Subject: Stepper motor with built-in encoder, for our drive sets

Hello,

We sell motor-and-driver sets under our own name to builders of router gantries, feeders and light robot arms. We need a closed-loop stepper motor in the NEMA 34 size, 20,000 a year.

It runs from our driver: 48 V, 5.6 A a phase, two phases. We want 1.8 degrees a step, 8.5 N m holding, 6 N m running slowly and speeds up to 1,000 rpm. The encoder gives 1,000 lines on 5 V, with differential signals. Customers leave these motors holding at full current for hours, in still air of up to 40 °C.

The face is fixed: four 6.5 mm holes on a 69.6 mm square, and a 73 mm pilot 1.6 mm high. The shaft is 14 h6, stands out 37 mm and takes a 5 x 5 x 25 key. Belts pull it sideways with 220 N at the middle of the key, and couplings push it in with 60 N, in any mounting position.

Behind the face there is room for 155 mm. Across the body and its cable outlet we have 110 mm. It should weigh no more than 5 kg.

Our driver takes a latched four-way motor plug at 4.2 mm pitch and a 15-pin high-density D-sub with 4-40 screws, both on short tails. Tails get torn in use. Each must stand a 100 N pull, and a repairer must be able to change one without disturbing the rotor. Workshops are dry but dusty; IP40 will do.

The motor will be built by a contract motor factory. It can take on only one new press tool for this job, and final assembly is by hand at benches.

Regards,
Product manager, drive sets

**Design reasoning**

## What the motor must stand

- **Torque:** 8.5 N m at standstill, at 5.6 A in both phases.
- **Side load:** 220 N acts 24 mm in front of the face. The bearing centres lie 9 and 106 mm behind it. The front one carries 220 × 130 / 97 = 295 N, the rear one 220 × 33 / 97 = 75 N.
- **Thrust:** 60 N inwards. With the shaft up, the 1.3 kg rotor adds 13 N: 73 N.
- **Heat:** full current without end, at 40 °C.

## Getting 8.5 N m into an 85 mm square

| Choice | Taken | Alternative, and why it loses |
|---|---|---|
| Housing | The bare stator stack is the body, clamped between two end bells | A 2.5 mm shell inside 85.8 mm leaves 42.9 - 2.5 - 36.2 = 4.2 mm of iron behind the slots; a 10 mm pole needs 5 |
| Rotor | Two magnets, four toothed packs of 17.5 mm | One magnet needs packs of 36.75 mm. Its 1,463 mm² face then feeds 5,750 mm² of rim (0.25) instead of 2,738 (0.53) |
| Encoder | Reflective wheel, sensor on one side | A slotted sensor grips the rim from both sides, so the wheel can't slide on after the board |
| Cables | Plugged inside the motor | Soldered tails need a soldering iron at the winding |

The rotor has 50 teeth, which gives 4 × 50 = 200 steps. Eight poles stand 45 degrees apart, or 6.25 teeth, so neighbours are a quarter tooth out of step. The stack is 84 mm long.

Each pole has 22 turns of 1.0 mm wire, at 5.6 / 0.785 = 7.1 A/mm². Four coils make a phase of 0.42 ohm. Both phases lose 2 × 5.6² × 0.42 = 26 W cold and about 35 W hot. I estimate 8.7 N m holding when warm. A longer stack would fit and give more, but it adds mass and inductance, and inductance already limits the speed.

## Half a tooth from one sheet

The packs at a magnet's two faces must stand half a tooth apart. The rotor sheet has a tab for a keyway in the shaft, and its teeth stand a quarter tooth off that tab. A pack that is turned over is therefore half a tooth on. A sight hole tells the faces apart.

The factory gets one press tool. The rotor sheet is cut from the disc that falls out of the stator's bore, so the tool makes both.

The shaft is stainless 303, because a magnetic shaft would short the magnets. It is weakest at the inner end of the keyway, which I take as an 11 mm bar. Bending gives 220 × 12.5 / 131 = 21 MPa and torque 8,500 / 261 = 33 MPa: 60 MPa combined, against a yield of about 190. At the sharp step behind the face, 22 MPa of bending and 16 of torque, tripled for the notch, make about 105, against some 200 in fatigue.

## Keeping 0.1 mm of air

The bore is 50 and the rotor 49.8. Each bell centres on the stator's bore with a 49.97 mm spigot, turned together with its 40.01 mm bearing seat. At their nominal sizes, these fits let a bearing sit (0.03 + 0.01) / 2 = 0.02 mm off centre. The belt's pull bends the 23 mm core by only about 0.002 mm. Tolerances and the rotor's runout have still to be added up.

Two 6203 bearings (17 x 40 x 12, C3) carry the shaft. With the shaft down, the spring's 104 N and the rotor's 13 N push along the front one. Its equivalent load is 0.56 × 295 + 2 × 117 = 400 N against a rating of 9.5 kN: (9.5 / 0.4)³ = 13,000 million turns.

Stack, turned lengths and bearings leave a room of 2.6 to 3.6 mm behind the rear bearing, so it can't have a fixed stop. A wave spring pushes it forward, and the front outer ring stops on its seat's floor. The spring gives 14 × (10 - 3) = 98 N, and 89 N in its longest room, above the 73 N of thrust.

Four M3 ties at 1 kN clamp the stack. With friction of 0.15 on a rim on average about 43 mm out, they hold 4 × 1,000 × 0.15 × 0.043 = 26 N m. Their heads sit below the mounting face. The corners are fluted 14.5 mm deep, which leaves 6.4 mm from a mounting hole's centre to the body, enough for an M6 head.

## Reading the shaft in a hot cover

The sensor reads 212 lines to the inch, so 1,000 lines lie on a radius of 19.07 mm. The 42 mm wheel runs 1.8 mm from it; tolerances make that 1.2 to 2.4, and the sensor reads from 1 to 2.5.

The body has about 0.061 m² of surface. At 14 W/m²K, 35 W warm it by 41 K, to about 81 °C. The sensor's two signals are single, so a line driver on the same board makes the differential pairs. The sensor bears 85 and the line driver 125. Chopping losses and the encoder's own heat aren't in this sum; if they use up the 4 K, a sensor rated for more heat must go in. The body can burn skin, so the warning label, still blank, must say so.

## Two cables that come out by hand

A ring-shaped board on the rear insulator joins the coils and carries a four-way 7 A socket, which stands out through the rear bell. The encoder board has its own six-way socket. Both sets of leads rise through one window at the seam of bell and cover, and turn forward under a hood.

The hood's front screws press two ribs down on two of a saddle, and each bites 0.7 mm into both jackets. At 9 MPa on 1.2 × 6 mm and friction of 0.5, four bites hold 130 N. A slit rubber grommet closes the outlet and lets cables through with their plugs on.

## What 20,000 a year asks of the shapes

| Piece | Material | Process and what it asks |
|---|---|---|
| End bells, encoder cover | A380 | Die-cast and machined: 1° draft outside, 2.5° in the rooms, 0.4 mm left on machined faces |
| Stator and rotor sheets | M400-50A, 0.5 mm | Stamped, 168 and 140 a motor; bonded, then bore honed and teeth ground |
| Shaft | Stainless 303 | Turned, knurled, milled, ground; relief grooves at shoulders |
| End insulators | PA6-GF30 V0 | Moulded; one shape for both ends |
| Slot liners | PET, 0.5 mm | Formed channel, cut to length |
| Winding and encoder boards | FR4 | Etched |
| Wheel hub | 6061-T6 | Turned; bore, pilot and wheel seat in one chucking |
| Tie screws | C10C | Headed and thread-rolled; 110 mm is no stock length |
| Hood, saddle | PA6-GF30 | Moulded, drafted |
| Grommet | NBR | Pressed |
| Labels | PET | Die-cut |

Bearings, magnets, spring, key, wire, terminal pins, code wheel, sensor, line driver, plugs and the other screws are bought.

## Building and opening it

1. Bond the stack; fit liners and insulators; wind; solder on the winding board.
2. Press the packs on the shaft with the magnets slid on between them, grind the teeth, and press on the bearings.
3. Stand the rear bell up. Add spring, stator, rotor and front bell, then the ties from the front.
4. Magnetise now, so the rotor isn't pulled against the bore while it goes in.
5. Fit the encoder board, both cable plugs, wheel and cover, then saddle, grommet and hood.

To change a cable, take off hood and cover and pull its plug. Rotor and bearings stay shut in.

## Against the brief

| Target | Verdict |
|---|---|
| 8.5 N m holding | To be tested; estimate 8.7, but 8.2 if the packs are only 97% iron |
| 6 N m running slowly | To be tested; estimate 6.6 |
| 1,000 rpm on 48 V | To be tested; about 1.7 N m is left there |
| 1.8°, 1,000 lines, 5 V differential | Met |
| Face, shaft, key, plugs | Met: holes 6.5 on 69.6, pilot 73 × 1.6, shaft 14 h6 × 37, key 5 × 5 × 25, Mini-Fit Jr, HD15 with 4-40 |
| 220 N and 60 N | Met: 60 MPa in the shaft against 190, at least 89 N of spring against 73 |
| 155 mm behind the face | Met, 138 |
| 110 mm across the outlet | Met, 98.4 |
| 5 kg | Met by estimate, 4.2; weigh the first |
| Full current at 40 °C | To be tested; sensor margin about 4 K |
| 100 N cable pull | To be tested; 130 N worked out on new jackets; their creep when warm and the motor plug's crimps are still to be worked out |
| Cable change | Met |
| IP40 | To be tested; bearing shields only, no shaft seal |
| One press tool, bench assembly | Met: one tool cuts both sheets; in final assembly only magnetising takes a machine |
| Robot arms, any mounting position | Missed when the current goes: a hanging load falls |

These points stay open. Holding torque has little margin and depends on tightly pressed packs: unless the loosest still give 8.5 N m, stack and rotor must grow into the 17 mm left free. At 1,000 rpm a phase of 7.7 mH would need 2π × 833 × 0.0077 × 5.6 = 226 V for full current, so torque falls steeply with speed. The buyer has yet to say what torque is needed there. There is no brake: without current only a weak detent holds the shaft. An arm or upright axis would then fall, so before sets are released for these, they must include a spring-applied brake on the driven axis that grips when the current goes. The load's torque on each axis, the brake's size and place, and a driver output that frees it only once the motor holds have still to be worked out. The model still lacks this brake.

design.py (build123d, millimetres) builds the pieces and their assembly, and ends with product, the parts list, where each made piece names the folder of its shop programs. Its other words: bodies: what moves as one, the first standing still; joins: how the copies of a body hold; joints: a tree, each at 0 in the pose drawn; flexible: thin and springy; cables: drawn only; order: each copy with the way it comes from, and how far; show: about six seconds of the product at work; in_place: wound, tied or threaded where it sits; yearly: how many are made in a year; spec: the ratings, loads, sizes and flows of such a product; drives: what moves each axis; tools: tool points with their payload. Part 1 of 2:

FILE: design.py
"""NEMA 34 closed-loop hybrid stepper motor, 8.5 N m, 5.6 A, 1.8 degrees, 1000-line encoder."""
from math import cos, pi, radians, sin, tan

from build123d import *


# The motor's pieces are drawn with z along the shaft and y up; z = 0 is the mounting face in the assembly.

# ---- Frame
FRAME = 85.8  # castings across flats, at their parting lines
STACK_FRAME = 85
FLUTE_DEPTH = 14.5
FLUTE_R, RIDGE_R = 6, 3.5
BELL_L, STACK_L, COVER_L = 17, 84, 20
DRAFT, CORE_DRAFT, SEAT_DRAFT = 1, 2.5, 1.5
STOCK = 0.4  # on cast faces that are machined
WALL = 3
LEAD_IN, ROOT_R = 0.4, 0.6
SEAM_CHAMFER = 0.3  # on both edges of the seam between rear bell and cover
Z_STACK_FRONT = -BELL_L
Z_STACK_REAR = Z_STACK_FRONT - STACK_L
Z_STACK_MID = Z_STACK_FRONT - STACK_L / 2
Z_SEAM = Z_STACK_REAR - BELL_L
AXIS_HEIGHT = FRAME / 2

# ---- Mounting face: NEMA 34 (NEMA ICS 16)
FLANGE_T, FLANGE_R, FLANGE_EDGE_R, FLANGE_ROOT_R = 10, 4, 0.8, 1
MOUNT_PITCH, MOUNT_D = 69.6, 6.5
PILOT_D, PILOT_H, PILOT_PLAY = 73, 1.6, 0.02  # h7
DISH_D, DISH_FLOOR_D = 55, 51
SHAFT_HOLE_D = 19

# ---- Screws: four ties from the front and four from the back, in opposite ridges.
# The ties, tightened to 1 kN each, hold the stack against 26 N m by friction
SCREW_ALONG, SCREW_OUT = 25, 38.5
POCKET_R, POCKET_DEPTH, POCKET_MOUTH_R = 4.5, 5.5, 3
M3, M3_CLEAR, M25, M25_CLEAR = 3, 3.4, 2.5, 2.9
M3_PITCH, M25_PITCH = 0.5, 0.45
TIE_L, COVER_SCREW_L, HOOD_SCREW_L, BOARD_SCREW_L = 110, 20, 10, 6
TIE_COUNTERBORE, COVER_TAP, TAP_RUNOUT = 8, 7, 2
TIE_SHANK_D, TIE_THREAD_L = 2.68, 15  # the shank stays at the thread's pitch diameter
TIE_HEAD_D, TIE_HEAD_H, TIE_HEAD_R, RECESS_D, RECESS_W, RECESS_DEPTH = 5.6, 2.4, 1.3, 3, 0.8, 1.4
SPRING_WASHER_D, SPRING_WASHER_T = 5.6, 1  # DIN 7980

# ---- Rooms in the bells and the cover
ROOM_R = 38.8
ROOM_CORNERS = ((ROOM_R, 20), (31, 23.9))
ROOM_DEPTH = 9.1  # the coil ends stand in this part
DEEP_ROOM_D = 75.5
RIDGE_CORE, RIDGE_CORE_D = (-22.3, 36.3), 7  # hollows the ridges that carry no screw
HUB_D, SPIGOT_L, SPIGOT_PLAY = 51, 1.5, 0.03
LIP_D, LIP_BORE, LIP_H = 77.2, 72.5, 1.5  # centres the cover
COVER_WALL, COVER_EDGE_R = 2.5, 0.6
WINDOW_W, WINDOW_FOOT, WINDOW_R, WINDOW_IN_BELL, WINDOW_IN_COVER = 18.5, 26.5, 1.5, 7, 13  # for the winding's socket and the leads
PAD_W, PAD_FOOT = 6, 37.4  # metal under the hood's screws

# ---- Bearings: 6203-ZZ (ISO 15) with C3 clearance, 11 to 25 um, of which the k5 journal takes 7 on average and the warm shaft 4
BEARING_BORE, BEARING_D, BEARING_W = 17, 40, 12
INNER_RING_D, SHIELD_D, SHIELD_SINK = 24.36, 32.6, 0.3
SEAT_D, SEAT_RELIEF_D, SEAT_RELIEF = BEARING_D + 0.01, 32.8, 0.5  # H7
# The wave spring gives 14 N/mm x (10 - 3) = 98 N, against 60 N of rated thrust and, with the shaft up, 13 N of rotor.
# Stack (+-0.25), turned lengths (+-0.15) and bearings (-0.24) make its room 2.6 to 3.6: 104 to 89 N. It is solid at 1.2
WAVE_D, WAVE_BORE, WAVE_T, WAVE_FREE, WAVE_ROOM = 39.5, 33, 0.4, 10, 3
WAVE_TURNS, WAVES, WAVE_RATE = 3, 3.5, 14  # crest to crest; waves a turn; N/mm
WAVE_SQUEEZE = 0.3  # drawn so much higher than its room, not at its free height
Z_FRONT_BEARING = -WALL - BEARING_W
Z_REAR_BEARING = Z_SEAM + WALL + WAVE_ROOM

# ---- Stator: 8 poles of 6 teeth. Rotor: 50 teeth, so 4 x 50 = 200 steps of 1.8 degrees
SHEET = 0.5  # stack and cups are baked under pressure, to 98% iron
STATOR_SHEETS = round(STACK_L / SHEET)  # nominal: stack and cups are built to their lengths, within half a sheet
RELIEF_W, RELIEF_DEPTH = 32, 0.2
POLES, POLE_TEETH, ROTOR_TEETH = 8, 6, 50
TOOTH_ANGLE = 360 / ROTOR_TEETH
BORE, AIR_GAP = 50, 0.1
ROTOR_D = BORE - 2 * AIR_GAP
GAP_W, GAP_DEPTH = 1.9, 1.2  # between two teeth
POLE_W, SHOE_BACK, SLOT_FLOOR, SLOT_MOUTH, SLOT_R = 10, 27.5, 36.2, 2.7, 0.8
INDEX_AT, INDEX_D, INDEX_PEG_D = (18.3, -36.9), 2.2, 2  # two holes that clock the end insulators
CUP_SHEETS, MAGNET_D, MAGNET_T, MAGNET_PLAY = 35, 49, 3.5, 0.2
CUP_L = CUP_SHEETS * SHEET
ROTOR_L = 4 * CUP_L + 2 * MAGNET_T
Z_ROTOR_FRONT = Z_STACK_FRONT - SPIGOT_L - 1.5  # it ends 2.5 short of the rear spigot, and the spring yields 1.8 at most
# Each cup is a bonded pack with a tab in the core's keyway. Its teeth stand a quarter tooth off the tab, so a cup that is turned over
# stands half a tooth on; the sight hole tells its faces apart. The tab's play of 0.02 is 0.1 degree
CORE_KEYWAY_W, CORE_KEYWAY_FLOOR, TAB_PLAY, TAB_TIP, TAB_R, TAB_RELIEF_D = 4, 9, 0.02, 9.3, 0.3, 1
SIGHT_AT, SIGHT_D = (8, 14), 2
# Front to back: north cup, magnet, two south cups, magnet, north cup. (start behind the rotor's front, turned over)
CUPS = ((0, False), (CUP_L + MAGNET_T, True), (2 * CUP_L + MAGNET_T, True), (3 * CUP_L + 2 * MAGNET_T, False))
MAGNET_STARTS = (CUP_L, 3 * CUP_L + MAGNET_T)

# ---- Winding: four poles in series to a phase, 0.42 ohm and 7.7 mH. Poles a quarter turn apart stand half a tooth apart,
# so they need opposite fields: every second coil of a phase is wound the other way round.
LINER_T, LINER_LIP = 0.5, 3.6
LINER_L = STACK_L - 0.4
SKIRT_T, SKIRT_L, SKIRT_PLAY = 1, 3, 0.05  # an end insulator's skirts, which enter the liners
LINING = LINER_T + SKIRT_PLAY + SKIRT_T
INSULATOR_T, INSULATOR_H, INSULATOR_WALL, INSULATOR_BORE, INSULATOR_FLATS, HORN_W = 2, 8.5, 1.2, 52.6, 73.5, 12
CROWN_R = INSULATOR_T - INSULATOR_WALL
PIN_D, PIN_L, PIN_GRIP, PIN_SINK, BOSS_D, BOSS_H = 1.2, 9, 0.05, 3, 3, 5.2  # a terminal pin for each end of a coil
PIN_AT = (SHOE_BACK + LINING - BOSS_D / 2, 8)  # along the pole and to each side
LUG_W, LUG_H, LUG_PLAY, LUG_TURNS = 4, 3.8, 0.1, (0, 180, 270)  # they take the winding board one way only, before the pins meet it
COIL_T, COIL_PLAY, WIRE_D, WRAPS = 4, 0.05, 1, 2  # four nested layers of 5, 4, 5 and 4 turns, and two turns round each pin
TOP_LAYER_T, TOP_LAYER_W = 0.9, 4.4  # four more turns, set back from the slot's mouth to leave the winding needle its lane
COIL_TURNS, COIL_OHMS = 22, 0.104
BOARD_T = 1.6
RING_D, RING_BORE, RING_HOLE, RING_NOTCH_R = 74, 53.4, 1.5, 0.5  # winding board
Z_RING = Z_STACK_REAR - INSULATOR_H

# ---- The winding's socket and plug: MTA-156, 4 ways. The socket stands out through the rear bell, and the leads leave the plug upward
HEADER_Y, HEADER_PITCH, HEADER_WAYS, HEADER_HOLE = 31.5, 3.96, 4, 1.8
HEADER_BASE, HEADER_LOCK = (HEADER_WAYS * HEADER_PITCH, 7.6, 3.2), (11.9, 1.3, 10.8)
HEADER_POST, HEADER_POST_H, HEADER_TAIL = 1.14, 13.3, 2.1  # the tails are clipped
HEADER_PLUG, HEADER_PLUG_FACE, HEADER_LEAD_H = (HEADER_BASE[0], 7.6, 18.3), 3.5, 18.8
CONTACT, CONTACT_FOOT, CONTACT_SLOT = (2.4, 2.4, 16), 4.2, 0.8  # its slot cuts through a lead's insulation
CONTACT_GRIP = 0.04
Z_HEADER = Z_RING - BOARD_T

# ---- Shaft: end 14 h6 with a DIN 6885 A key 5 x 5 x 25
SHAFT_D, SHAFT_OUT, SHAFT_CHAMFER, CENTRE_D = 14, 37, 0.5, 3
KEY_W, KEY_L, KEY_SINK, KEY_SETBACK = 5, 25, 3, 0.5
KEYWAY_W = KEY_W - 0.03  # P9
JOURNAL_D = BEARING_BORE + 0.005  # k5
COLLAR_D, CORE_D, KNURL_GRIP = 25, 23, 0.06  # a 6203 wants shoulders of 21.2 or more; the knurl's crests are ground to size
STEP_D, TAIL_D, TAIL_PLAY, TAIL_FLAT = 12, 8, 0.02, 3.5
GROOVE_W, GROOVE_DEPTH = 1.5, 0.3  # grinding reliefs
Z_JOURNAL_FRONT = -WALL + SEAT_RELIEF
Z_JOURNAL_REAR = Z_REAR_BEARING - SEAT_RELIEF
Z_REAR_SHOULDER = Z_REAR_BEARING + BEARING_W

# ---- Encoder: 1000 lines at 212 to the inch lie on a radius of 19.07. The sensor reads at gaps of 1 to 2.5; stack, bearing, board and
# turned lengths make it 1.2 to 2.4. In still air of 40 C, 35 W of copper loss bring the cover to 81 C: the sensor bears 85, the line driver 125
TAIL_HOLE_D = 14
POST_H, POST_D, POST_CIRCLE, POST_ANGLES = 3, 6.5, 30, (0, 120, 240)
BOARD_D, BOARD_BORE, BOARD_PILOT_D, BOARD_SEAT_D, BOARD_HOLE = 73, 18, 17.7, 21, 2.7
TRACK_R, SENSOR_SIZE, SENSOR_GAP = 19.07, (4, 5.1, 1.6), 1.8
LINE_DRIVER, LINE_DRIVER_LEAD, LINE_DRIVER_PITCH, LINE_DRIVER_X = (3.9, 9.9, 1.75), (6, 0.42, 0.8), 1.27, -28.5  # SOIC-16, outside the wheel's rim
WHEEL_D, WHEEL_BORE, WHEEL_T = 42, 12, 0.3
WHEEL_PILOT_D, HUB_CHAMFER = WHEEL_BORE - 0.04, 0.3
WHEEL_HUB_D, WHEEL_HUB_L, WHEEL_PILOT_L, WHEEL_FLANGE_D, WHEEL_FLANGE_T = 15, 8.5, 1.5, 19, 1.5
SET_SCREW_AT, SET_SCREW_L = 5.4, 4
SOCKET_PITCH, SOCKET_WAYS, SOCKET_HOLE = 2, 6, 0.75  # JST PH
SOCKET_AT, SOCKET_TURN = (-29.3, -3.5), -35  # on the board, its mouth toward the window
SOCKET_SIZE, SOCKET_BACK, SOCKET_WALL, PLUG_OUT = (13.9, 7.6, 4.8), 1.35, 0.6, 2
Z_BOARD = Z_SEAM - POST_H
Z_WHEEL = Z_BOARD - BOARD_T - SENSOR_SIZE[2] - SENSOR_GAP
Z_TAIL_STEP = Z_WHEEL - WHEEL_T + WHEEL_PILOT_L
Z_TAIL_END = Z_TAIL_STEP - WHEEL_HUB_L

# ---- Cable hood, drawn with x to the front and z up
HOOD_SIZE, HOOD_H, HOOD_WALL, HOOD_EDGE_R = 34, 13, 2, 0.8
HOOD_SKIRT, HOOD_TOP_W, HOOD_BACK_H, HOOD_BACK_SLOPE = 4.5, 23, 8, 8
HOOD_SCREW_X, HOOD_SCREW_Y, HOOD_POCKET_W, HOOD_FLOOR, HOOD_BOSS_WALL = 8, 13, 5.6, 5, 1.4
Z_HOOD = Z_SEAM + 2.5
HOOD_SEAT_W, HOOD_SEAT_Y = HOOD_SIZE + 0.4, STACK_FRAME / 2
OUTLET_W, OUTLET_H, OUTLET_R = 18, 9.7, 3
GROMMET_SQUEEZE = 0.4  # over the outlet and under each cable: the rubber round the jackets is squeezed a fifth
GROMMET_FLANGE_W, GROMMET_FLANGE_H, GROMMET_FLANGE_T = 24, HOOD_H - HOOD_WALL + GROMMET_SQUEEZE, 2.5
GROMMET_SLIT = 0.4  # lets each cable in and out with its plugs on; the hood presses it shut
MOTOR_CABLE_D, ENCODER_CABLE_D, CABLE_Y, CABLE_Z = 7, 6.4, 4, 5
MOTOR_CORE_D = 2
ENCODER_CORE_D = 0.9
JACKETS = ((-CABLE_Y, MOTOR_CABLE_D), (CABLE_Y, ENCODER_CABLE_D))

# ---- Cable clamp: the hood's front screws draw two ribs down on those of a saddle, and each rib bites 0.7 into both jackets.
# At 9 MPa on 1.2 x 6 mm and a friction of 0.5, its four bites hold a cable with 130 N, and the grommet adds 40
CLAMP_BITE, CLAMP_RIB_T, CLAMP_PITCH, CLAMP_GAP, JACKET_PAST = 0.7, 1.2, 4, 2.4, 3
SADDLE, SADDLE_RIB_W, SADDLE_PLAY = (6.6, 20.4, 1.3), 16.8, 0.2  # its ends lie under the hood's bosses
SADDLE_PEG_Y, SADDLE_PEG_D, SADDLE_PEG_L, SADDLE_HOLE = 6, 2.4, 2.5, 2.5

# ---- Plugs: D-sub shell size E with 15 pins (IEC 60807), Mini-Fit Jr 2 x 2
DSUB_SHELL, DSUB_FLANGE, DSUB_SHEET, DSUB_SCREW_PITCH, DSUB_SCREW_D = (17.7, 9.2, 6), (30.8, 12.5), 0.4, 25, 2.8
DSUB_PIN_PITCH, DSUB_PIN_D = (2.29, 1.98), 0.8
DSUB_COLLAR, DSUB_BODY, DSUB_NECK_D, DSUB_L = (33.5, 15, 3.5), (18.6, 14, 30), 12.5, 41
DSUB_BARREL_D, DSUB_BARREL_L, GRIP_D, GRIP_L, GRIP_GAP = 7, 23.5, 6, 17, 1.2
MINIFIT_PITCH, MINIFIT_BODY, MINIFIT_L, MINIFIT_SILO = 4.2, (9.6, 9.6, 10.6), 19.6, 3.6
SLEEVE_L, SLEEVE_T = 23, 0.35
TIE_X, TIE_W, TIE_T = -50, 2.5, 1

# ---- Labels, left blank
LABEL_T, RATING_LABEL, LABEL_R = 0.1, (40, 30), 2
WARNING_L, WARNING_H, WARNING_R, WARNING_SETBACK = 24, 32, 8.7, 1


def turned(point, degrees):
    a = radians(degrees)
    return point[0] * cos(a) - point[1] * sin(a), point[0] * sin(a) + point[1] * cos(a)


def all_round(points, count=4):
    return [turned(p, k * 360 / count) for k in range(count) for p in points]


def facing_back(z):
    """A sketch plane at z whose extrusions run toward the back; its y is the piece's y."""
    return Plane((0, 0, z), x_dir=(-1, 0, 0), z_dir=(0, 0, -1))


TIE_HOLES = all_round([(SCREW_ALONG, SCREW_OUT)])
COVER_HOLES = all_round([(-SCREW_ALONG, SCREW_OUT)])
MOUNT_HOLES = all_round([(MOUNT_PITCH / 2, MOUNT_PITCH / 2)])
POSTS = [turned((POST_CIRCLE, 0), a) for a in POST_ANGLES]
BOARD_HOLES = [(-x, y) for x, y in POSTS]  # the board faces the back
INDEX_HOLES = [(side * INDEX_AT[0], INDEX_AT[1]) for side in (-1, 1)]
PINS = all_round([(PIN_AT[0], -PIN_AT[1]), PIN_AT], POLES)
HEADER_POSTS = [((k - (HEADER_WAYS - 1) / 2) * HEADER_PITCH, HEADER_Y) for k in range(HEADER_WAYS)]  # A-, A+, B-, B+
SOCKET_ROW = [(k - (SOCKET_WAYS - 1) / 2) * SOCKET_PITCH for k in range(SOCKET_WAYS)]
SOCKET_PINS = [turned((SOCKET_AT[0] + x, SOCKET_AT[1]), SOCKET_TURN) for x in SOCKET_ROW]
HOOD_SCREW_IN_BELL = Z_HOOD + HOOD_SCREW_X - Z_SEAM
HOOD_SCREW_IN_COVER = Z_HOOD - HOOD_SCREW_X - Z_SEAM


# ---------------------------------------------------------------- outlines

def fluted_square(across):
    """The body's section: a square whose corners are fluted to let the mounting bolts pass."""
    grow = (across - STACK_FRAME) / 2
    waist = across - 2 * FLUTE_DEPTH
    with BuildSketch() as sketch:
        Rectangle(across, waist)
        Rectangle(waist, across)
        fillet([v for v in sketch.vertices() if abs(abs(v.X) - abs(v.Y)) > 1], RIDGE_R + grow)
        fillet([v for v in sketch.vertices() if abs(abs(v.X) - abs(v.Y)) < 1e-6], FLUTE_R - grow)
    return sketch.sketch


def room_outline():
    with BuildSketch() as sketch:
        Polygon(*all_round([*ROOM_CORNERS, *((y, x) for x, y in reversed(ROOM_CORNERS))]), align=None)
        fillet(sketch.vertices(), 3)
    return sketch.sketch


def slot_corners(inset=0):
    """One winding slot, which lies about +x: from its mouth round to its mouth again. inset: the thickness of what lines it."""
    half = 180 / POLES
    shoe, flank, floor = SHOE_BACK + inset, POLE_W / 2 + inset, SLOT_FLOOR - inset
    mouth = shoe * tan(radians(half)) - SLOT_MOUTH / 2 / cos(radians(half))
    side = [turned(p, -half) for p in ((shoe, mouth), (shoe, flank), (floor, flank))]
    side.insert(0, (BORE / 2 - 2, -SLOT_MOUTH / 2))
    return [*side, (floor / cos(radians(half)), 0), *((x, -y) for x, y in reversed(side))]


def winding_slots(inset=0):
    with BuildSketch() as slot:
        Polygon(*slot_corners(inset), align=None)
        fillet(slot.vertices().filter_by_position(Axis.X, BORE / 2, BORE), max(SLOT_R - inset, SLOT_R - LINER_T))
    with BuildSketch() as sketch:
        with PolarLocations(0, POLES, start_angle=180 / POLES):
            add(slot.sketch)
    return sketch.sketch


STATOR_GAPS = all_round([turned((BORE / 2 + GAP_DEPTH - GAP_W / 2, 0), (k - (POLE_TEETH - 2) / 2) * TOOTH_ANGLE) for k in range(POLE_TEETH - 1)], POLES)
ROTOR_GAPS = all_round([turned((ROTOR_D / 2 - GAP_DEPTH + GAP_W / 2, 0), TOOTH_ANGLE / 4)], ROTOR_TEETH)


def stator_bore(d):
    with BuildSketch() as sketch:
        Circle(d / 2)
        with Locations(*STATOR_GAPS):
            Circle(GAP_W / 2)
    return sketch.sketch


def rotor_rim(d):
    with BuildSketch() as sketch:
        Circle(d / 2)
        with Locations(*ROTOR_GAPS):
            Circle(GAP_W / 2, mode=Mode.SUBTRACT)
    return sketch.sketch


def rotor_bore():
    """With the tab at +y, and a relief at each of its roots."""
    tab = CORE_KEYWAY_W - TAB_PLAY
    with BuildSketch() as sketch:
        Circle(CORE_D / 2)
        with Locations((0, TAB_TIP)):
            RectangleRounded(tab, CORE_D / 2, TAB_R, align=(Align.CENTER, Align.MIN), mode=Mode.SUBTRACT)
        with Locations(*[(side * (tab / 2 + 0.4 * TAB_RELIEF_D), CORE_D / 2) for side in (-1, 1)]):
            Circle(TAB_RELIEF_D / 2)
    return sketch.sketch


# ---------------------------------------------------------------- what the dies' steel forms

def coil_room(deep):
    """The room round a bearing hub; its mouth is z = 0 and it reaches up to z = deep."""
    with BuildPart() as room:
        with BuildSketch(Plane.XY.offset(-STOCK)):
            add(room_outline())
        extrude(amount=ROOM_DEPTH + STOCK, taper=CORE_DRAFT)
        with BuildSketch(Plane.XY.offset(ROOM_DEPTH)):
            Circle(DEEP_ROOM_D / 2)
        extrude(amount=deep - ROOM_DEPTH, taper=CORE_DRAFT)
        fillet(room.edges().group_by(Axis.Z)[-1], 1.5)
    return room.part


def ridge_cores(deep):
    """Bays of the room in the four ridges that carry no screw."""
    with BuildPart() as core:
        with BuildSketch(Plane.XY.offset(-STOCK)):
            SlotCenterPoint(Vector(RIDGE_CORE) * 0.9, RIDGE_CORE, RIDGE_CORE_D)
        extrude(amount=deep + STOCK, taper=CORE_DRAFT)
        fillet(core.edges().group_by(Axis.Z)[-1], 1)
    with BuildPart() as cores:
        with PolarLocations(0, 4):
            add(core.part)
    return cores.part


def bearing_hub():
    """A hub as cast, with its spigot: the stator's face is z = 0 and the bell's wall lies above."""
    deep = BELL_L - WALL
    root = HUB_D / 2 + deep * tan(radians(CORE_DRAFT))
    with BuildPart() as hub:
        with BuildSketch(Plane.XZ) as section:
            Polygon((0, -SPIGOT_L - STOCK), (HUB_D / 2 - 0.1, -SPIGOT_L - STOCK), (root, deep), (root + 2, deep), (root + 2, deep + 1), (0, deep + 1), align=None)
            fillet(section.vertices().sort_by_distance((root, deep))[0], 1.5)
        revolve(axis=Axis.Z)
    return hub.part


def seat_core(hole_d):
    """The core that forms a bearing seat, its relief and the shaft's hole."""
    deep = BELL_L - WALL
    mouth = SEAT_D / 2 - STOCK
    lean = tan(radians(SEAT_DRAFT))
    with BuildPart() as core:
        with BuildSketch(Plane.XZ) as section:
            Polygon((0, -SPIGOT_L - STOCK), (mouth, -SPIGOT_L - STOCK), (mouth - (deep + SPIGOT_L) * lean, deep - STOCK),
                    (SEAT_RELIEF_D / 2 + 0.2, deep - STOCK), (SEAT_RELIEF_D / 2 - 0.2, deep + SEAT_RELIEF),
                    (hole_d / 2 - STOCK, deep + SEAT_RELIEF), (hole_d / 2 - 2 * STOCK, BELL_L + 6), (0, BELL_L + 6), align=None)
            fillet(section.vertices().sort_by_distance((mouth, deep))[0], 0.6)
        revolve(axis=Axis.Z)
    return core.part


def stator_side_cut(hole_d):
    """What the lathe takes off a bell's inner side: stator face, spigot, bearing seat and shaft hole."""
    spigot, seat, deep = (BORE - SPIGOT_PLAY) / 2, SEAT_D / 2, BELL_L - WALL
    with BuildPart() as cut:
        with BuildSketch(Plane.XZ):
            Polygon((0, -3), (FRAME, -3), (FRAME, 0), (spigot, 0), (spigot, LEAD_IN - SPIGOT_L), (spigot - LEAD_IN, -SPIGOT_L),
                    (seat + LEAD_IN, -SPIGOT_L), (seat, LEAD_IN - SPIGOT_L), (seat, deep), (hole_d / 2, deep),
                    (hole_d / 2, BELL_L + 6), (0, BELL_L + 6), align=None)
        revolve(axis=Axis.Z)
    return cut.part


def screw_pads(foot, length):
    """Two ribs under the top wall that take the hood's screws; they taper from z = 0 to z = length."""
    with BuildPart() as pads:
        with BuildSketch():
            with Locations((-HOOD_SCREW_Y, foot + 2), (HOOD_SCREW_Y, foot + 2)):
                RectangleRounded(PAD_W + 1, 4, 1.5)
        extrude(amount=length, taper=SEAT_DRAFT)
    return pads.part


def lead_window(foot, length):
    """The window for the leads, from z = 0 to z = length."""
    with BuildPart() as window:
        with BuildSketch():
            with Locations((0, foot + 10)):
                RectangleRounded(WINDOW_W, 20, WINDOW_R)
        extrude(amount=length, taper=CORE_DRAFT)
    return window.part


def hood_seat(z0, z1):
    with BuildPart() as seat:
        with Locations((0, HOOD_SEAT_Y + 1, (z0 + z1) / 2)):
            Box(HOOD_SEAT_W, 2, z1 - z0)
    return seat.part


def seam_chamfer():
    """What breaks the outer edge of a joint face at z = 0; the metal lies above."""
    deep = SEAM_CHAMFER + 0.2
    with BuildPart() as cut:
        Box(2 * FRAME, 2 * FRAME, deep, align=(Align.CENTER, Align.CENTER, Align.MIN))
        with BuildSketch(facing_back(deep)):
            add(fluted_square(FRAME + 2 * (deep - SEAM_CHAMFER)))
        extrude(amount=deep, taper=45, mode=Mode.SUBTRACT)
    return cut.part


def tie_pockets():
    """The pockets for the tie screws' heads, open to the flange's edge."""
    edge = FRAME / 2 + 0.5
    with BuildSketch() as pocket:
        with Locations((-SCREW_ALONG, SCREW_OUT + 3)):
            SlotCenterToCenter(6, 2 * POCKET_R, rotation=90)
        with Locations((-SCREW_ALONG, edge + 4)):
            Rectangle(20, 8)
        fillet([v for v in pocket.vertices() if abs(v.Y - edge) < 1e-6 and abs(v.X + SCREW_ALONG) < POCKET_R + 1], POCKET_MOUTH_R)
    with BuildPart() as pockets:
        with BuildSketch(facing_back(STOCK)):
            with PolarLocations(0, 4):
                add(pocket.sketch)
        extrude(amount=POCKET_DEPTH + STOCK, taper=CORE_DRAFT)
        fillet(pockets.edges().group_by(Axis.Z)[0], ROOT_R)
    return pockets.part


def cover_pockets():
    """The steps for the cover screws' heads, open to the side and to the flute."""
    sections = []
    for z, grow in ((-COVER_L - STOCK, 0.1), (POCKET_DEPTH - COVER_L, -0.2)):
        x, y = -SCREW_ALONG + POCKET_R + grow, SCREW_OUT - POCKET_R - grow
        out, flute = FRAME / 2 - 0.1, FLUTE_DEPTH - FRAME / 2 + 0.8
        with BuildSketch(Plane.XY.offset(z)) as section:
            with BuildLine():
                FilletPolyline((x, y), (x, out), (x + 4, out), (x + 4, out + 4), (flute - 3, out + 4), (flute - 3, y - 3), (flute, y),
                               radius=[POCKET_R + grow, 2, 1, 1, 1, 0.5, 3], close=True)
            make_face()
        sections.append(section.sketch)
    with BuildPart() as pocket:
        loft(sections, ruled=True)
    with BuildPart() as pockets:
        with PolarLocations(0, 4):
            add(pocket.part)
    return pockets.part


# ---------------------------------------------------------------- castings

def flange_roots():
    """The blends between the flutes and the back of the flange."""
    across = FRAME - 2 * (FLANGE_T + STOCK) * tan(radians(DRAFT))
    with BuildPart() as roots:
        with BuildSketch(facing_back(1 - FLANGE_T)):
            Rectangle(2 * FRAME, 2 * FRAME)
        extrude(amount=1)
        with BuildSketch(facing_back(-FLANGE_T)):
            add(fluted_square(across - 0.05))
        extrude(amount=2 * FLANGE_ROOT_R)
        fillet(roots.faces().filter_by(Plane.XY).sort_by(Axis.Z)[1].inner_wires()[0].edges(), FLANGE_ROOT_R)
        with BuildSketch(facing_back(1 - FLANGE_T)):
            Rectangle(across - 2 * FLANGE_EDGE_R - 0.2, across - 2 * FLANGE_EDGE_R - 0.2)
        extrude(amount=1 + FLANGE_ROOT_R - 0.05, taper=30, mode=Mode.INTERSECT)
    return roots.part


def front_bell_casting():
    inner_side = Location((0, 0, -BELL_L))
    with BuildPart() as bell:
        with BuildSketch(facing_back(STOCK)):
            RectangleRounded(FRAME, FRAME, FLANGE_R)
        extrude(amount=FLANGE_T + STOCK, taper=DRAFT)
        fillet(bell.edges().group_by(Axis.Z)[0], FLANGE_EDGE_R)
        with BuildSketch(facing_back(STOCK)):
            add(fluted_square(FRAME))
        extrude(amount=BELL_L + 2 * STOCK, taper=DRAFT)
        add(flange_roots())
        with BuildSketch(Plane.XZ):
            Polygon((0, 0), (PILOT_D / 2 + STOCK + 0.1, 0), (PILOT_D / 2 + STOCK, PILOT_H), (0, PILOT_H), align=None)
        revolve(axis=Axis.Z)
        with BuildSketch(Plane.XZ) as dish:
            Polygon((0, 0), (DISH_FLOOR_D / 2, 0), (DISH_D / 2, PILOT_H), (DISH_D / 2 + 2, PILOT_H), (DISH_D / 2 + 2, PILOT_H + 1), (0, PILOT_H + 1), align=None)
            fillet([dish.vertices().sort_by_distance(p)[0] for p in ((DISH_FLOOR_D / 2, 0), (DISH_D / 2, PILOT_H))], 1.5)
        revolve(axis=Axis.Z, mode=Mode.SUBTRACT)
        add(inner_side * coil_room(BELL_L - WALL), mode=Mode.SUBTRACT)
        add(inner_side * ridge_cores(BELL_L - WALL - 0.3), mode=Mode.SUBTRACT)
        add(inner_side * bearing_hub())
        add(inner_side * seat_core(SHAFT_HOLE_D), mode=Mode.SUBTRACT)
        add(tie_pockets(), mode=Mode.SUBTRACT)
        with Locations(*[(x, y, STOCK - FLANGE_T / 2 - 0.5) for x, y in MOUNT_HOLES]):
            Cone(MOUNT_D / 2 - 0.3, MOUNT_D / 2 - 0.7, FLANGE_T + 1, mode=Mode.SUBTRACT)
    return bell.part


def make_front_end_bell():
    with BuildPart() as bell:
        add(front_bell_casting())
        add(Location((0, 0, -BELL_L)) * stator_side_cut(SHAFT_HOLE_D), mode=Mode.SUBTRACT)
        pilot = (PILOT_D - PILOT_PLAY) / 2
        with BuildSketch(Plane.XZ):
            Polygon((FRAME, 0), (FRAME, 3), (pilot - LEAD_IN, 3), (pilot - LEAD_IN, PILOT_H), (pilot, PILOT_H - LEAD_IN), (pilot, 0), align=None)
        revolve(axis=Axis.Z, mode=Mode.SUBTRACT)
        with Locations(*MOUNT_HOLES):
            Hole(MOUNT_D / 2)
        with Locations(*TIE_HOLES):
            Hole(M3_CLEAR / 2)
    return bell.part


REAR_INNER_SIDE = Location((0, 0, BELL_L), (0, 180, 0))


def rear_bell_room():
    with BuildPart() as room:
        add(REAR_INNER_SIDE * coil_room(BELL_L - WALL))
        add(Location((0, 0, WALL - 0.5)) * screw_pads(PAD_FOOT - 0.4, BELL_L - WALL + 2), mode=Mode.SUBTRACT)
    return room.part


def rear_bell_window():
    return Location((0, 0, -LIP_H - STOCK)) * lead_window(WINDOW_FOOT, WINDOW_IN_BELL + LIP_H + STOCK)


def rear_bell_casting():
    with BuildPart() as bell:
        with BuildSketch(Plane.XY.offset(-STOCK)):
            add(fluted_square(FRAME))
        extrude(amount=BELL_L + 2 * STOCK, taper=DRAFT)
        with BuildSketch(Plane.XZ) as section:
            Polygon((LIP_BORE / 2 - 0.2, 0), (LIP_BORE / 2, -LIP_H), (LIP_D / 2 + STOCK, -LIP_H), (LIP_D / 2 + STOCK + 0.2, 0), align=None)
            Polygon((0, 0), (0, -POST_H - BOARD_T - STOCK), (BOARD_PILOT_D / 2 + STOCK - 0.1, -POST_H - BOARD_T - STOCK), (BOARD_PILOT_D / 2 + STOCK, -POST_H - STOCK),
                    (BOARD_SEAT_D / 2, -POST_H - STOCK), (BOARD_SEAT_D / 2 + 0.3, -STOCK), (BOARD_SEAT_D / 2 + 2, -STOCK), (BOARD_SEAT_D / 2 + 2, 0), align=None)
            fillet(section.vertices().sort_by_distance((BOARD_SEAT_D / 2, -STOCK))[0], ROOT_R)
        revolve(axis=Axis.Z)
        with Locations(*[(x, y, -(POST_H + STOCK) / 2) for x, y in POSTS]):
            Cone(POST_D / 2, POST_D / 2 + 0.3, POST_H + STOCK)
        add(rear_bell_room(), mode=Mode.SUBTRACT)
        add(REAR_INNER_SIDE * bearing_hub())
        add(REAR_INNER_SIDE * seat_core(TAIL_HOLE_D), mode=Mode.SUBTRACT)
        add(rear_bell_window(), mode=Mode.SUBTRACT)
    return bell.part


def tapped_blind(d, pitch, tapped):
    """A blind tapped hole, from z = 0 down."""
    core, drilled = (d - pitch) / 2, tapped + TAP_RUNOUT
    with BuildPart() as hole:
        with BuildSketch(Plane.XZ):
            Polygon((0, 0), (0, -drilled - core * tan(radians(20))), (core, -drilled), (core, -tapped), (d / 2, -tapped), (d / 2, 0), align=None)
        revolve(axis=Axis.Z)
    return hole.part


def seat_places(x, z):
    """A pair of holes in the hood's seat."""
    return [Location((side * x, HOOD_SEAT_Y, z), (-90, 0, 0)) for side in (-1, 1)]


def make_rear_end_bell():
    """z = 0 is the seam with the cover."""
    with BuildPart() as bell:
        add(rear_bell_casting())
        add(REAR_INNER_SIDE * stator_side_cut(TAIL_HOLE_D), mode=Mode.SUBTRACT)
        lip, pilot, top = LIP_D / 2, BOARD_PILOT_D / 2, -POST_H - BOARD_T
        with BuildSketch(Plane.XZ):
            Polygon((FRAME, 0), (lip, 0), (lip, LEAD_IN - LIP_H), (lip - LEAD_IN, -LIP_H), (lip - LEAD_IN, -POST_H), (pilot, -POST_H),
                    (pilot, top + LEAD_IN), (pilot - LEAD_IN, top), (0, top), (0, top - 1), (FRAME, top - 1), align=None)
        revolve(axis=Axis.Z, mode=Mode.SUBTRACT)
        add(seam_chamfer(), mode=Mode.SUBTRACT)
        add(hood_seat(-1, BELL_L), mode=Mode.SUBTRACT)
        with Locations(*[(x, y, BELL_L) for x, y in TIE_HOLES]):
            CounterBoreHole(M3 / 2, M3_CLEAR / 2, TIE_COUNTERBORE)
        with Locations(*[Location(p, (180, 0, 0)) for p in COVER_HOLES]):
            add(tapped_blind(M3, M3_PITCH, COVER_TAP), mode=Mode.SUBTRACT)
        with Locations(*[Location((x, y, -POST_H), (180, 0, 0)) for x, y in POSTS]):
            Hole(M25 / 2, POST_H + WALL + 1)
        with Locations(*seat_places(HOOD_SCREW_Y, HOOD_SCREW_IN_BELL)):
            Hole(M25 / 2, 7)
        with Locations(*seat_places(SADDLE_PEG_Y, HOOD_SCREW_IN_BELL)):
            Hole(SADDLE_HOLE / 2, 7)
    return bell.part


def cover_room():
    with BuildPart() as room:
        add(Rotation(0, 180, 0) * coil_room(COVER_L - COVER_WALL))
        add(Rotation(0, 180, 0) * ridge_cores(COVER_L - COVER_WALL - 0.3))
        add(Location((0, 0, COVER_WALL - COVER_L - 0.5)) * screw_pads(PAD_FOOT - 0.9, COVER_L - COVER_WALL - LIP_H), mode=Mode.SUBTRACT)
        add(Location((0, 0, STOCK), (0, 180, 0)) * lead_window(WINDOW_FOOT, WINDOW_IN_COVER + STOCK))
    return room.part


def cover_casting():
    with BuildPart() as cover:
        with BuildSketch(facing_back(STOCK)):
            add(fluted_square(FRAME))
        extrude(amount=COVER_L + STOCK, taper=DRAFT)
        fillet(cover.edges().group_by(Axis.Z)[0], COVER_EDGE_R)
        add(cover_pockets(), mode=Mode.SUBTRACT)
        add(cover_room(), mode=Mode.SUBTRACT)
    return cover.part


def make_encoder_cover():
    """z = 0 is the seam with the rear bell."""
    with BuildPart() as cover:
        add(cover_casting())
        split(bisect_by=Plane.XY, keep=Keep.BOTTOM)
        add(Rotation(0, 180, 0) * seam_chamfer(), mode=Mode.SUBTRACT)
        add(hood_seat(-COVER_L, 1), mode=Mode.SUBTRACT)
        with Locations(*COVER_HOLES):
            Hole(M3_CLEAR / 2)
        with Locations(*seat_places(HOOD_SCREW_Y, HOOD_SCREW_IN_COVER)):
            Hole(M25 / 2, 7)
    return cover.part


# ---------------------------------------------------------------- stator

def make_stator_lamination():
    with BuildPart() as lamination:
        with BuildSketch():
            add(fluted_square(STACK_FRAME))
            with PolarLocations(STACK_FRAME / 2, 4):
                Rectangle(2 * RELIEF_DEPTH, RELIEF_W, mode=Mode.SUBTRACT)
            add(stator_bore(BORE), mode=Mode.SUBTRACT)
            add(winding_slots(), mode=Mode.SUBTRACT)
            with Locations(*INDEX_HOLES):
                Circle(INDEX_D / 2, mode=Mode.SUBTRACT)
            with Locations(*TIE_HOLES):
                Circle(M3_CLEAR / 2, mode=Mode.SUBTRACT)
        extrude(amount=SHEET)
    return lamination.part


def octagon(inradius):
    with BuildSketch() as sketch:
        RegularPolygon(inradius, POLES, major_radius=False, rotation=180 / POLES)
    return sketch.sketch


def pole_cap():
    """On the pole at +x: a rounded crown for the wire, and a horn with the bosses of two terminal pins."""
    horn, wall_draft = SHOE_BACK + LINING - INSULATOR_WALL / 2, 0.6
    with BuildPart() as cap:
        with BuildSketch(Plane.YZ.offset(horn)) as crown:
            Rectangle(POLE_W + 2 * LINING, INSULATOR_T, align=(Align.CENTER, Align.MIN))
            fillet(crown.vertices().group_by(Axis.Y)[-1], CROWN_R)
        extrude(amount=SLOT_FLOOR - LINING + INSULATOR_WALL / 2 - horn)
        with BuildSketch(Plane.XY.offset(INSULATOR_WALL)):
            with Locations((horn, 0)):
                Rectangle(INSULATOR_WALL, 2 * PIN_AT[1])
            with Locations(*PINS[:2]):
                Circle(BOSS_D / 2)
        extrude(amount=BOSS_H - INSULATOR_WALL, taper=wall_draft)
        with BuildSketch(Plane.XY.offset(INSULATOR_WALL)):
            with Locations((horn, 0)):
                Rectangle(INSULATOR_WALL, HORN_W)
        extrude(amount=INSULATOR_H - INSULATOR_WALL, taper=wall_draft)
        with Locations(*[(x, y, BOSS_H) for x, y in PINS[:2]]):
            CounterSinkHole((PIN_D - PIN_GRIP) / 2, PIN_D / 2 + 0.2, PIN_SINK, 60)
    return cap.part


def slot_skirt():
    """Enters the liner of the slot at +x."""
    with BuildPart() as skirt:
        with BuildSketch() as outline:
            Polygon(*slot_corners(LINING - SKIRT_T)[1:-1], align=None)
            fillet(outline.vertices().filter_by_position(Axis.X, min(v.X for v in outline.vertices()) + 0.5, BORE), SLOT_R - LINER_T + 0.2)
        extrude(amount=-SKIRT_L)
        chamfer(skirt.edges().group_by(Axis.Z)[0], 0.3)
        with BuildSketch():
            Rectangle(2 * SLOT_FLOOR - 4, SLOT_MOUTH + 2)
        extrude(amount=-SKIRT_L, mode=Mode.SUBTRACT)
    return skirt.part


def make_end_insulator():
    """z = 0 lies on the stack and stops the liners. Horns and rim hold the coils, and carry the winding board."""
    rim, wall_draft = SLOT_FLOOR - LINING, 0.6
    with BuildPart() as insulator:
        with BuildSketch():
            add(octagon(INSULATOR_FLATS / 2))
            for hole in INDEX_HOLES:
                SlotCenterPoint(Vector(hole) * 0.95, hole, BOSS_D)
            Circle(INSULATOR_BORE / 2, mode=Mode.SUBTRACT)
        extrude(amount=INSULATOR_WALL)
        with PolarLocations(0, POLES, start_angle=180 / POLES):
            add(slot_skirt())
        with BuildSketch(Plane.XY.offset(INSULATOR_WALL)):
            add(octagon(rim + INSULATOR_WALL))
        extrude(amount=INSULATOR_H - INSULATOR_WALL, taper=wall_draft)
        with BuildSketch(facing_back(INSULATOR_H)):
            add(octagon(rim + 0.1))
        extrude(amount=INSULATOR_H - INSULATOR_WALL, taper=wall_draft, mode=Mode.SUBTRACT)
        extrude(winding_slots(LINING), amount=SKIRT_L + 1, both=True, mode=Mode.SUBTRACT)
        with PolarLocations(0, POLES):
            add(pole_cap())
        for turn in LUG_TURNS:
            with BuildSketch(Plane.YZ.rotated((0, 0, turn)).offset(rim + 0.15)) as lug:
                with Locations((0, INSULATOR_H)):
                    Trapezoid(LUG_W, LUG_H, 90 - wall_draft, align=(Align.CENTER, Align.MIN))
                chamfer(lug.vertices().group_by(Axis.Y)[-1], 0.8)
            extrude(amount=INSULATOR_WALL - 0.3)
        with Locations(*INDEX_HOLES):
            Cylinder(INDEX_PEG_D / 2, SKIRT_L, align=(Align.CENTER, Align.CENTER, Align.MAX))
        chamfer(insulator.edges(Select.LAST).group_by(Axis.Z)[0], LEAD_IN)
    return insulator.part


def make_terminal_pin():
    with BuildPart() as pin:
        Cylinder(PIN_D / 2, PIN_L, align=(Align.CENTER, Align.CENTER, Align.MIN))
        chamfer(pin.edges().filter_by(GeomType.CIRCLE), LEAD_IN)
    return pin.part


def liner_corners():
    """The outer face of a slot liner, from lip to lip."""
    lip = turned((SHOE_BACK, POLE_W / 2 + LINER_LIP), -180 / POLES)
    return [lip, *slot_corners()[2:-2], (lip[0], -lip[1])]


def make_slot_liner():
    with BuildPart() as liner:
        with BuildSketch():
            with BuildLine():
                FilletPolyline(*liner_corners(), radius=SLOT_R)
                offset(amount=LINER_T, side=Side.LEFT)
            make_face()
        extrude(amount=LINER_L / 2, both=True)
    return liner.part


def make_coil():
    """On the pole at +x, about the middle of the stack. Both ends of the wire are wrapped round pins at the back."""
    inner, corner = (POLE_W + 2 * (LINING + COIL_PLAY), STACK_L + 2 * (INSULATOR_T + COIL_PLAY)), CROWN_R + COIL_PLAY
    boss, build = -STACK_L / 2 - BOSS_H, COIL_T + TOP_LAYER_T
    with BuildPart() as coil:
        with BuildSketch(Plane.YZ.offset(SHOE_BACK + LINING + COIL_PLAY)):
            RectangleRounded(inner[0] + 2 * COIL_T, inner[1] + 2 * COIL_T, COIL_T + corner)
            RectangleRounded(*inner, corner, mode=Mode.SUBTRACT)
        extrude(amount=SLOT_FLOOR - SHOE_BACK - 2 * (LINING + COIL_PLAY))
        with BuildSketch(Plane.YZ.offset(SLOT_FLOOR - LINING - COIL_PLAY)):
            RectangleRounded(inner[0] + 2 * build, inner[1] + 2 * build, build + corner)
            RectangleRounded(*inner, corner, mode=Mode.SUBTRACT)
        extrude(amount=-TOP_LAYER_W)
        shoe_side, step, floor_side = coil.faces().filter_by(Plane.YZ).sort_by(Axis.X)
        fillet(shoe_side.edges() + step.outer_wire().edges() + floor_side.edges(), WIRE_D / 2)
        with BuildSketch(Plane.YZ.offset(PIN_AT[0] + PIN_D / 2 + 0.1)):
            with Locations(*[(side * (PIN_AT[1] - 0.4), boss - 0.6 * WIRE_D) for side in (-1, 1)]):
                Circle(WIRE_D / 2)
        extrude(amount=3 * WIRE_D)
        with BuildSketch(Plane.XY.offset(boss)):
            with Locations(*PINS[:2]):
                Circle(PIN_D / 2 + WIRE_D)
                Circle(PIN_D / 2 + 0.02, mode=Mode.SUBTRACT)
        extrude(amount=-WRAPS * WIRE_D)
    return coil.part


def winding_board_outline():
    notch = SLOT_FLOOR - LINING + 0.15 - LUG_PLAY
    with BuildSketch() as sketch:
        Circle(RING_D / 2)
        Circle(RING_BORE / 2, mode=Mode.SUBTRACT)
        for turn in LUG_TURNS:
            with Locations(Location(turned((notch - RING_NOTCH_R / 2, 0), turn), turn)):
                RectangleRounded(RING_D / 8, LUG_W + 2 * LUG_PLAY, RING_NOTCH_R, align=(Align.MIN, Align.CENTER), mode=Mode.SUBTRACT)
    return sketch.sketch


def make_winding_board():
    with BuildPart() as board:
        with BuildSketch():
            add(winding_board_outline())
            with Locations(*PINS):
                Circle(RING_HOLE / 2, mode=Mode.SUBTRACT)
            with Locations(*HEADER_POSTS):
                Circle(HEADER_HOLE / 2, mode=Mode.SUBTRACT)
        extrude(amount=BOARD_T)
    return board.part


def make_winding_socket():
    """About the middle of its row of posts; the friction lock stands at +y."""
    with BuildPart() as socket:
        with Locations((0, HEADER_PLUG_FACE + HEADER_LOCK[1])):
            Box(*HEADER_BASE, align=(Align.CENTER, Align.MAX, Align.MIN))
            Box(*HEADER_LOCK, align=(Align.CENTER, Align.MAX, Align.MIN))
        chamfer(socket.edges().group_by(Axis.Z)[-1].sort_by(Axis.Y)[0], 0.8)
        with GridLocations(HEADER_PITCH, 0, HEADER_WAYS, 1):
            Box(HEADER_POST, HEADER_POST, HEADER_POST_H, mode=Mode.SUBTRACT)
    return socket.part


def make_socket_post():
    with BuildPart() as post:
        with BuildSketch(Plane.XY.offset(-HEADER_TAIL)):
            Rectangle(HEADER_POST, HEADER_POST)
        extrude(amount=HEADER_TAIL + HEADER_POST_H)
        chamfer(post.edges().group_by(Axis.Z)[-1], 0.3)
    return post.part


def make_winding_plug():
    """In the socket's coordinates. Two tabs beside the friction lock key it."""
    tab = (HEADER_PLUG[0] - HEADER_LOCK[0]) / 2 - 0.2
    with BuildPart() as plug:
        with Locations((0, HEADER_PLUG_FACE, HEADER_BASE[2])):
            Box(*HEADER_PLUG, align=(Align.CENTER, Align.MAX, Align.MIN))
            with GridLocations(HEADER_PLUG[0] - tab, 0, 2, 1):
                Box(tab, HEADER_LOCK[1], 4, align=(Align.CENTER, Align.MIN, Align.MIN))
        with GridLocations(HEADER_PITCH, 0, HEADER_WAYS, 1):
            Box(HEADER_POST + 0.2, HEADER_POST + 0.2, HEADER_POST_H, mode=Mode.SUBTRACT)
            with Locations((0, 0, CONTACT_FOOT)):
                Box(*CONTACT[:2], HEADER_PLUG[2], align=(Align.CENTER, Align.CENTER, Align.MIN), mode=Mode.SUBTRACT)
            with Locations((0, 0, HEADER_LEAD_H - MOTOR_CORE_D / 2)):
                Box(MOTOR_CORE_D, HEADER_PLUG_FACE, HEADER_PLUG[2], align=(Align.CENTER, Align.MIN, Align.MIN), mode=Mode.SUBTRACT)
    return plug.part


def make_plug_contact():
    """In its post's coordinates."""
    with BuildPart() as contact:
        with Locations((0, 0, CONTACT_FOOT)):
            Box(*CONTACT, align=(Align.CENTER, Align.CENTER, Align.MIN))
        Box(HEADER_POST - CONTACT_GRIP, HEADER_POST - CONTACT_GRIP, HEADER_POST_H + 1, align=(Align.CENTER, Align.CENTER, Align.MIN), mode=Mode.SUBTRACT)
        with Locations((0, 0, HEADER_LEAD_H - MOTOR_CORE_D / 2)):
            Box(CONTACT_SLOT, *CONTACT[1:], align=(Align.CENTER, Align.CENTER, Align.MIN), mode=Mode.SUBTRACT)
    return contact.part


# ---------------------------------------------------------------- rotor

def shaft_steps():
    """(diameter, front z, back z) from the output end to the encoder's tail."""
    knurl_end = Z_ROTOR_FRONT - ROTOR_L
    return [(SHAFT_D, SHAFT_OUT, Z_JOURNAL_FRONT), (JOURNAL_D, Z_JOURNAL_FRONT, Z_FRONT_BEARING), (COLLAR_D, Z_FRONT_BEARING, Z_ROTOR_FRONT),
            (CORE_D + KNURL_GRIP, Z_ROTOR_FRONT, knurl_end), (CORE_D - 0.1, knurl_end, Z_REAR_SHOULDER), (JOURNAL_D, Z_REAR_SHOULDER, Z_JOURNAL_REAR),
            (STEP_D, Z_JOURNAL_REAR, Z_TAIL_STEP), (TAIL_D - TAIL_PLAY, Z_TAIL_STEP, Z_TAIL_END)]


# Relief grooves at the shoulders: (diameter beside it, its back edge)
SHAFT_GROOVES = [(JOURNAL_D, Z_FRONT_BEARING), (CORE_D, Z_ROTOR_FRONT - GROOVE_W), (JOURNAL_D, Z_REAR_SHOULDER - GROOVE_W), (TAIL_D, Z_TAIL_STEP - GROOVE_W)]
KEYWAY_END = SHAFT_OUT - KEY_SETBACK - KEY_L + KEY_W / 2
TAIL_FLAT_L = WHEEL_HUB_L - SET_SCREW_AT + M3

def make_shaft():
    steps = shaft_steps()
    with BuildPart() as shaft:
        with BuildSketch(Plane.XZ) as section:
            Polygon((0, SHAFT_OUT - CENTRE_D / 2), (CENTRE_D / 2, SHAFT_OUT), *[(d / 2, z) for d, front, back in steps for z in (front, back)],
                    (CENTRE_D / 2, Z_TAIL_END), (0, Z_TAIL_END + CENTRE_D / 2), align=None)
            lead_ins = [(d / 2, front) for d, front, back in steps[:3]] + [(d / 2, back) for d, front, back in steps[4:]]
            chamfer([section.vertices().sort_by_distance(p)[0] for p in lead_ins], SHAFT_CHAMFER)
            with Locations(*[(d / 2 - GROOVE_DEPTH, z) for d, z in SHAFT_GROOVES]):
                Rectangle(1, GROOVE_W, align=Align.MIN, mode=Mode.SUBTRACT)
        revolve(axis=Axis.Z)
        with BuildSketch(Plane.XZ.offset(KEY_SINK - SHAFT_D / 2)):
            with Locations((0, KEYWAY_END + KEY_L / 2)):
                SlotCenterToCenter(KEY_L, KEYWAY_W, rotation=90)
        extrude(amount=-KEY_W, mode=Mode.SUBTRACT)
        with BuildSketch(Plane.XZ.offset(-CORE_KEYWAY_FLOOR)):
            with Locations((0, (Z_ROTOR_FRONT + Z_REAR_SHOULDER) / 2)):
                SlotCenterToCenter(Z_ROTOR_FRONT - Z_REAR_SHOULDER, CORE_KEYWAY_W, rotation=90)
        extrude(amount=-CORE_KEYWAY_W, mode=Mode.SUBTRACT)
        with Locations((0, TAIL_FLAT, Z_TAIL_END)):
            Box(TAIL_D, 1, TAIL_FLAT_L, align=(Align.CENTER, Align.MIN, Align.MIN), mode=Mode.SUBTRACT)
    return shaft.part


def make_rotor_lamination():
    with BuildPart() as lamination:
        with BuildSketch():
            add(rotor_rim(ROTOR_D))
            add(rotor_bore(), mode=Mode.SUBTRACT)
            with Locations(SIGHT_AT):
                Circle(SIGHT_D / 2, mode=Mode.SUBTRACT)
        extrude(amount=SHEET)
    return lamination.part


def ring(outer, bore, height):
    with BuildPart() as part:
        with BuildSketch():
            Circle(outer / 2)
            Circle(bore / 2, mode=Mode.SUBTRACT)
        extrude(amount=height)
    return part.part


def make_magnet_ring():
    return ring(MAGNET_D, CORE_D + MAGNET_PLAY, MAGNET_T)


def make_key():
    with BuildPart() as key:
        with BuildSketch():
            SlotOverall(KEY_L, KEY_W)
        extrude(amount=KEY_W)
        chamfer(key.edges().group_by(Axis.Z)[0] + key.edges().group_by(Axis.Z)[-1], 0.25)
    return key.part


def make_bearing_inner_ring():
    return ring(INNER_RING_D, BEARING_BORE, BEARING_W)


def make_bearing_outer_ring():
    with BuildPart() as outer:
        add(ring(BEARING_D, INNER_RING_D + 0.1, BEARING_W))
        with Locations((0, 0, 0), (0, 0, BEARING_W)):
            Cylinder(SHIELD_D / 2, 2 * SHIELD_SINK, mode=Mode.SUBTRACT)
    return outer.part


def make_wave_spring():
    """One strip, coiled so that each turn's troughs stand on the crests of the one before; about the middle of its room."""
    halves, pitch = round(2 * WAVES), (WAVE_ROOM + WAVE_SQUEEZE) / WAVE_TURNS
    wave = pitch - WAVE_T - 0.03
    peaks = [k // halves * pitch + k % 2 * wave - (WAVE_ROOM + WAVE_SQUEEZE) / 2 for k in range(WAVE_TURNS * halves)]
    way = [((k + t) * 360 / halves, a + (b - a) * (1 - cos(pi * t)) / 2) for k, (a, b) in enumerate(zip(peaks, peaks[1:])) for t in (0.2, 0.4, 0.6, 0.8, 1)]
    rims = [Edge.make_spline([Vector(*turned((d / 2, 0), angle), z) for angle, z in [(0, peaks[0]), *way]]) for d in (WAVE_BORE, WAVE_D)]
    with BuildPart() as spring:
        add(Solid.extrude(Face.make_surface_from_curves(*rims), (0, 0, WAVE_T)))
    return spring.part


# ---------------------------------------------------------------- encoder (its pieces' z points to the back)

def encoder_board_outline():
    """Notched for the winding's plug."""
    with BuildSketch() as sketch:
        Circle(BOARD_D / 2)
        Circle(BOARD_BORE / 2, mode=Mode.SUBTRACT)
        with Locations((0, WINDOW_FOOT)):
            RectangleRounded(WINDOW_W, WINDOW_W, WINDOW_R, align=(Align.CENTER, Align.MIN), mode=Mode.SUBTRACT)
    return sketch.sketch


def make_encoder_board():
    with BuildPart() as board:
        with BuildSketch():
            add(encoder_board_outline())
            with Locations(*BOARD_HOLES):
                Circle(BOARD_HOLE / 2, mode=Mode.SUBTRACT)
            with Locations(*SOCKET_PINS):
                Circle(SOCKET_HOLE / 2, mode=Mode.SUBTRACT)
        extrude(amount=BOARD_T)
    return board.part


def make_encoder_sensor():
    with BuildPart() as sensor:
        Box(*SENSOR_SIZE, align=(Align.CENTER, Align.CENTER, Align.MIN))
        chamfer(sensor.edges().group_by(Axis.Z)[-1], 0.3)
    return sensor.part


def make_line_driver():
    """Its two rows of eight leads run along y."""
    with BuildPart() as driver:
        Box(*LINE_DRIVER, align=(Align.CENTER, Align.CENTER, Align.MIN))
        chamfer(driver.edges().group_by(Axis.Z)[-1], 0.3)
        with GridLocations(0, LINE_DRIVER_PITCH, 1, 8):
            Box(*LINE_DRIVER_LEAD, align=(Align.CENTER, Align.CENTER, Align.MIN))
    return driver.part


SOCKET_MOUTH = SOCKET_SIZE[1] - SOCKET_BACK
SOCKET_ROOM = (SOCKET_SIZE[0] - 2 * SOCKET_WALL, 4.8, SOCKET_SIZE[2] - 2 * SOCKET_WALL)


def make_encoder_socket():
    """About the middle of its row of pins; the mouth faces +y, with a keyway in its roof."""
    with BuildPart() as socket:
        with Locations((0, SOCKET_MOUTH, SOCKET_SIZE[2] / 2)):
            Box(*SOCKET_SIZE, align=(Align.CENTER, Align.MAX, Align.CENTER))
            Box(*SOCKET_ROOM, align=(Align.CENTER, Align.MAX, Align.CENTER), mode=Mode.SUBTRACT)
            Box(9, 4, SOCKET_SIZE[2], align=(Align.CENTER, Align.MAX, Align.MIN), mode=Mode.SUBTRACT)
        with GridLocations(SOCKET_PITCH, 0, SOCKET_WAYS, 1):
            Box(0.5, 0.5, 3.4, align=(Align.CENTER, Align.CENTER, Align.MAX))
    return socket.part


def make_lead_plug():
    """In the socket's coordinates."""
    with BuildPart() as plug:
        with Locations((0, SOCKET_MOUTH, SOCKET_SIZE[2] / 2)):
            Box(SOCKET_ROOM[0] + CONTACT_GRIP, *SOCKET_ROOM[1:], align=(Align.CENTER, Align.MAX, Align.CENTER))
            Box(8.8, 3.8, SOCKET_SIZE[2] / 2, align=(Align.CENTER, Align.MAX, Align.MIN))
            Box(SOCKET_SIZE[0], PLUG_OUT, SOCKET_SIZE[2] - 0.3, align=(Align.CENTER, Align.MIN, Align.CENTER))
    return plug.part


def make_code_wheel():
    return ring(WHEEL_D, WHEEL_BORE, WHEEL_T)


def make_wheel_hub():
    """z = 0 stands against the shaft's shoulder; the code wheel is bonded under its flange."""
    bore, pilot, flange_back = TAIL_D / 2, WHEEL_PILOT_D / 2, WHEEL_PILOT_L + WHEEL_FLANGE_T
    with BuildPart() as hub:
        with BuildSketch(Plane.XZ) as section:
            Polygon((bore, 0), (pilot, 0), (pilot, WHEEL_PILOT_L), (WHEEL_FLANGE_D / 2, WHEEL_PILOT_L), (WHEEL_FLANGE_D / 2, flange_back),
                    (WHEEL_HUB_D / 2, flange_back), (WHEEL_HUB_D / 2, WHEEL_HUB_L), (bore, WHEEL_HUB_L), align=None)
            chamfer(section.vertices().group_by(Axis.Y)[0], HUB_CHAMFER)
        revolve(axis=Axis.Z)
        with Locations(Location((0, WHEEL_HUB_D / 2, SET_SCREW_AT), (-90, 0, 0))):
            Hole(M3 / 2, WHEEL_HUB_D / 2)
    return hub.part


# ---------------------------------------------------------------- cable outlet

def hood_body(inset):
    """The hood's outside, or with an inset the room within it."""
    half, lean = HOOD_SIZE / 2 - inset, tan(radians(DRAFT))
    top, slope_in = HOOD_H - inset, inset * 0.55
    skirt, back = HOOD_SKIRT - slope_in * 0.55, HOOD_BACK_H - slope_in
    with BuildPart() as body:
        with BuildSketch(Plane.YZ):
            side = [(half, 0), (half - skirt * lean, skirt), (HOOD_TOP_W / 2 - slope_in, top)]
            Polygon(*side, *[(-y, z) for y, z in reversed(side)], align=None)
        extrude(amount=HOOD_SIZE, both=True)
        with BuildSketch(Plane.XZ):
            Polygon((half, 0), (half - top * lean, top), (HOOD_BACK_SLOPE - HOOD_SIZE / 2 + slope_in * 0.55, top), (back * lean - half, back), (-half, 0), align=None)
        extrude(amount=HOOD_SIZE, both=True, mode=Mode.INTERSECT)
        fillet([e for e in body.edges() if e.center().Z > 0.1], HOOD_EDGE_R)
    return body.part


def hood_pockets(width, z, height):
    """Four drafted slots round the screws, open to the sides; they are narrowest at z."""
    grow = 2 * abs(height) * tan(radians(DRAFT))
    plane = facing_back(z + height) if height > 0 else Plane.XY.offset(z + height)
    with BuildPart() as pockets:
        with BuildSketch(plane):
            with GridLocations(2 * HOOD_SCREW_X, 2 * HOOD_SCREW_Y + 8, 2, 2):
                SlotCenterToCenter(8, width + grow, rotation=90)
        extrude(amount=abs(height), taper=DRAFT)
    return pockets.part
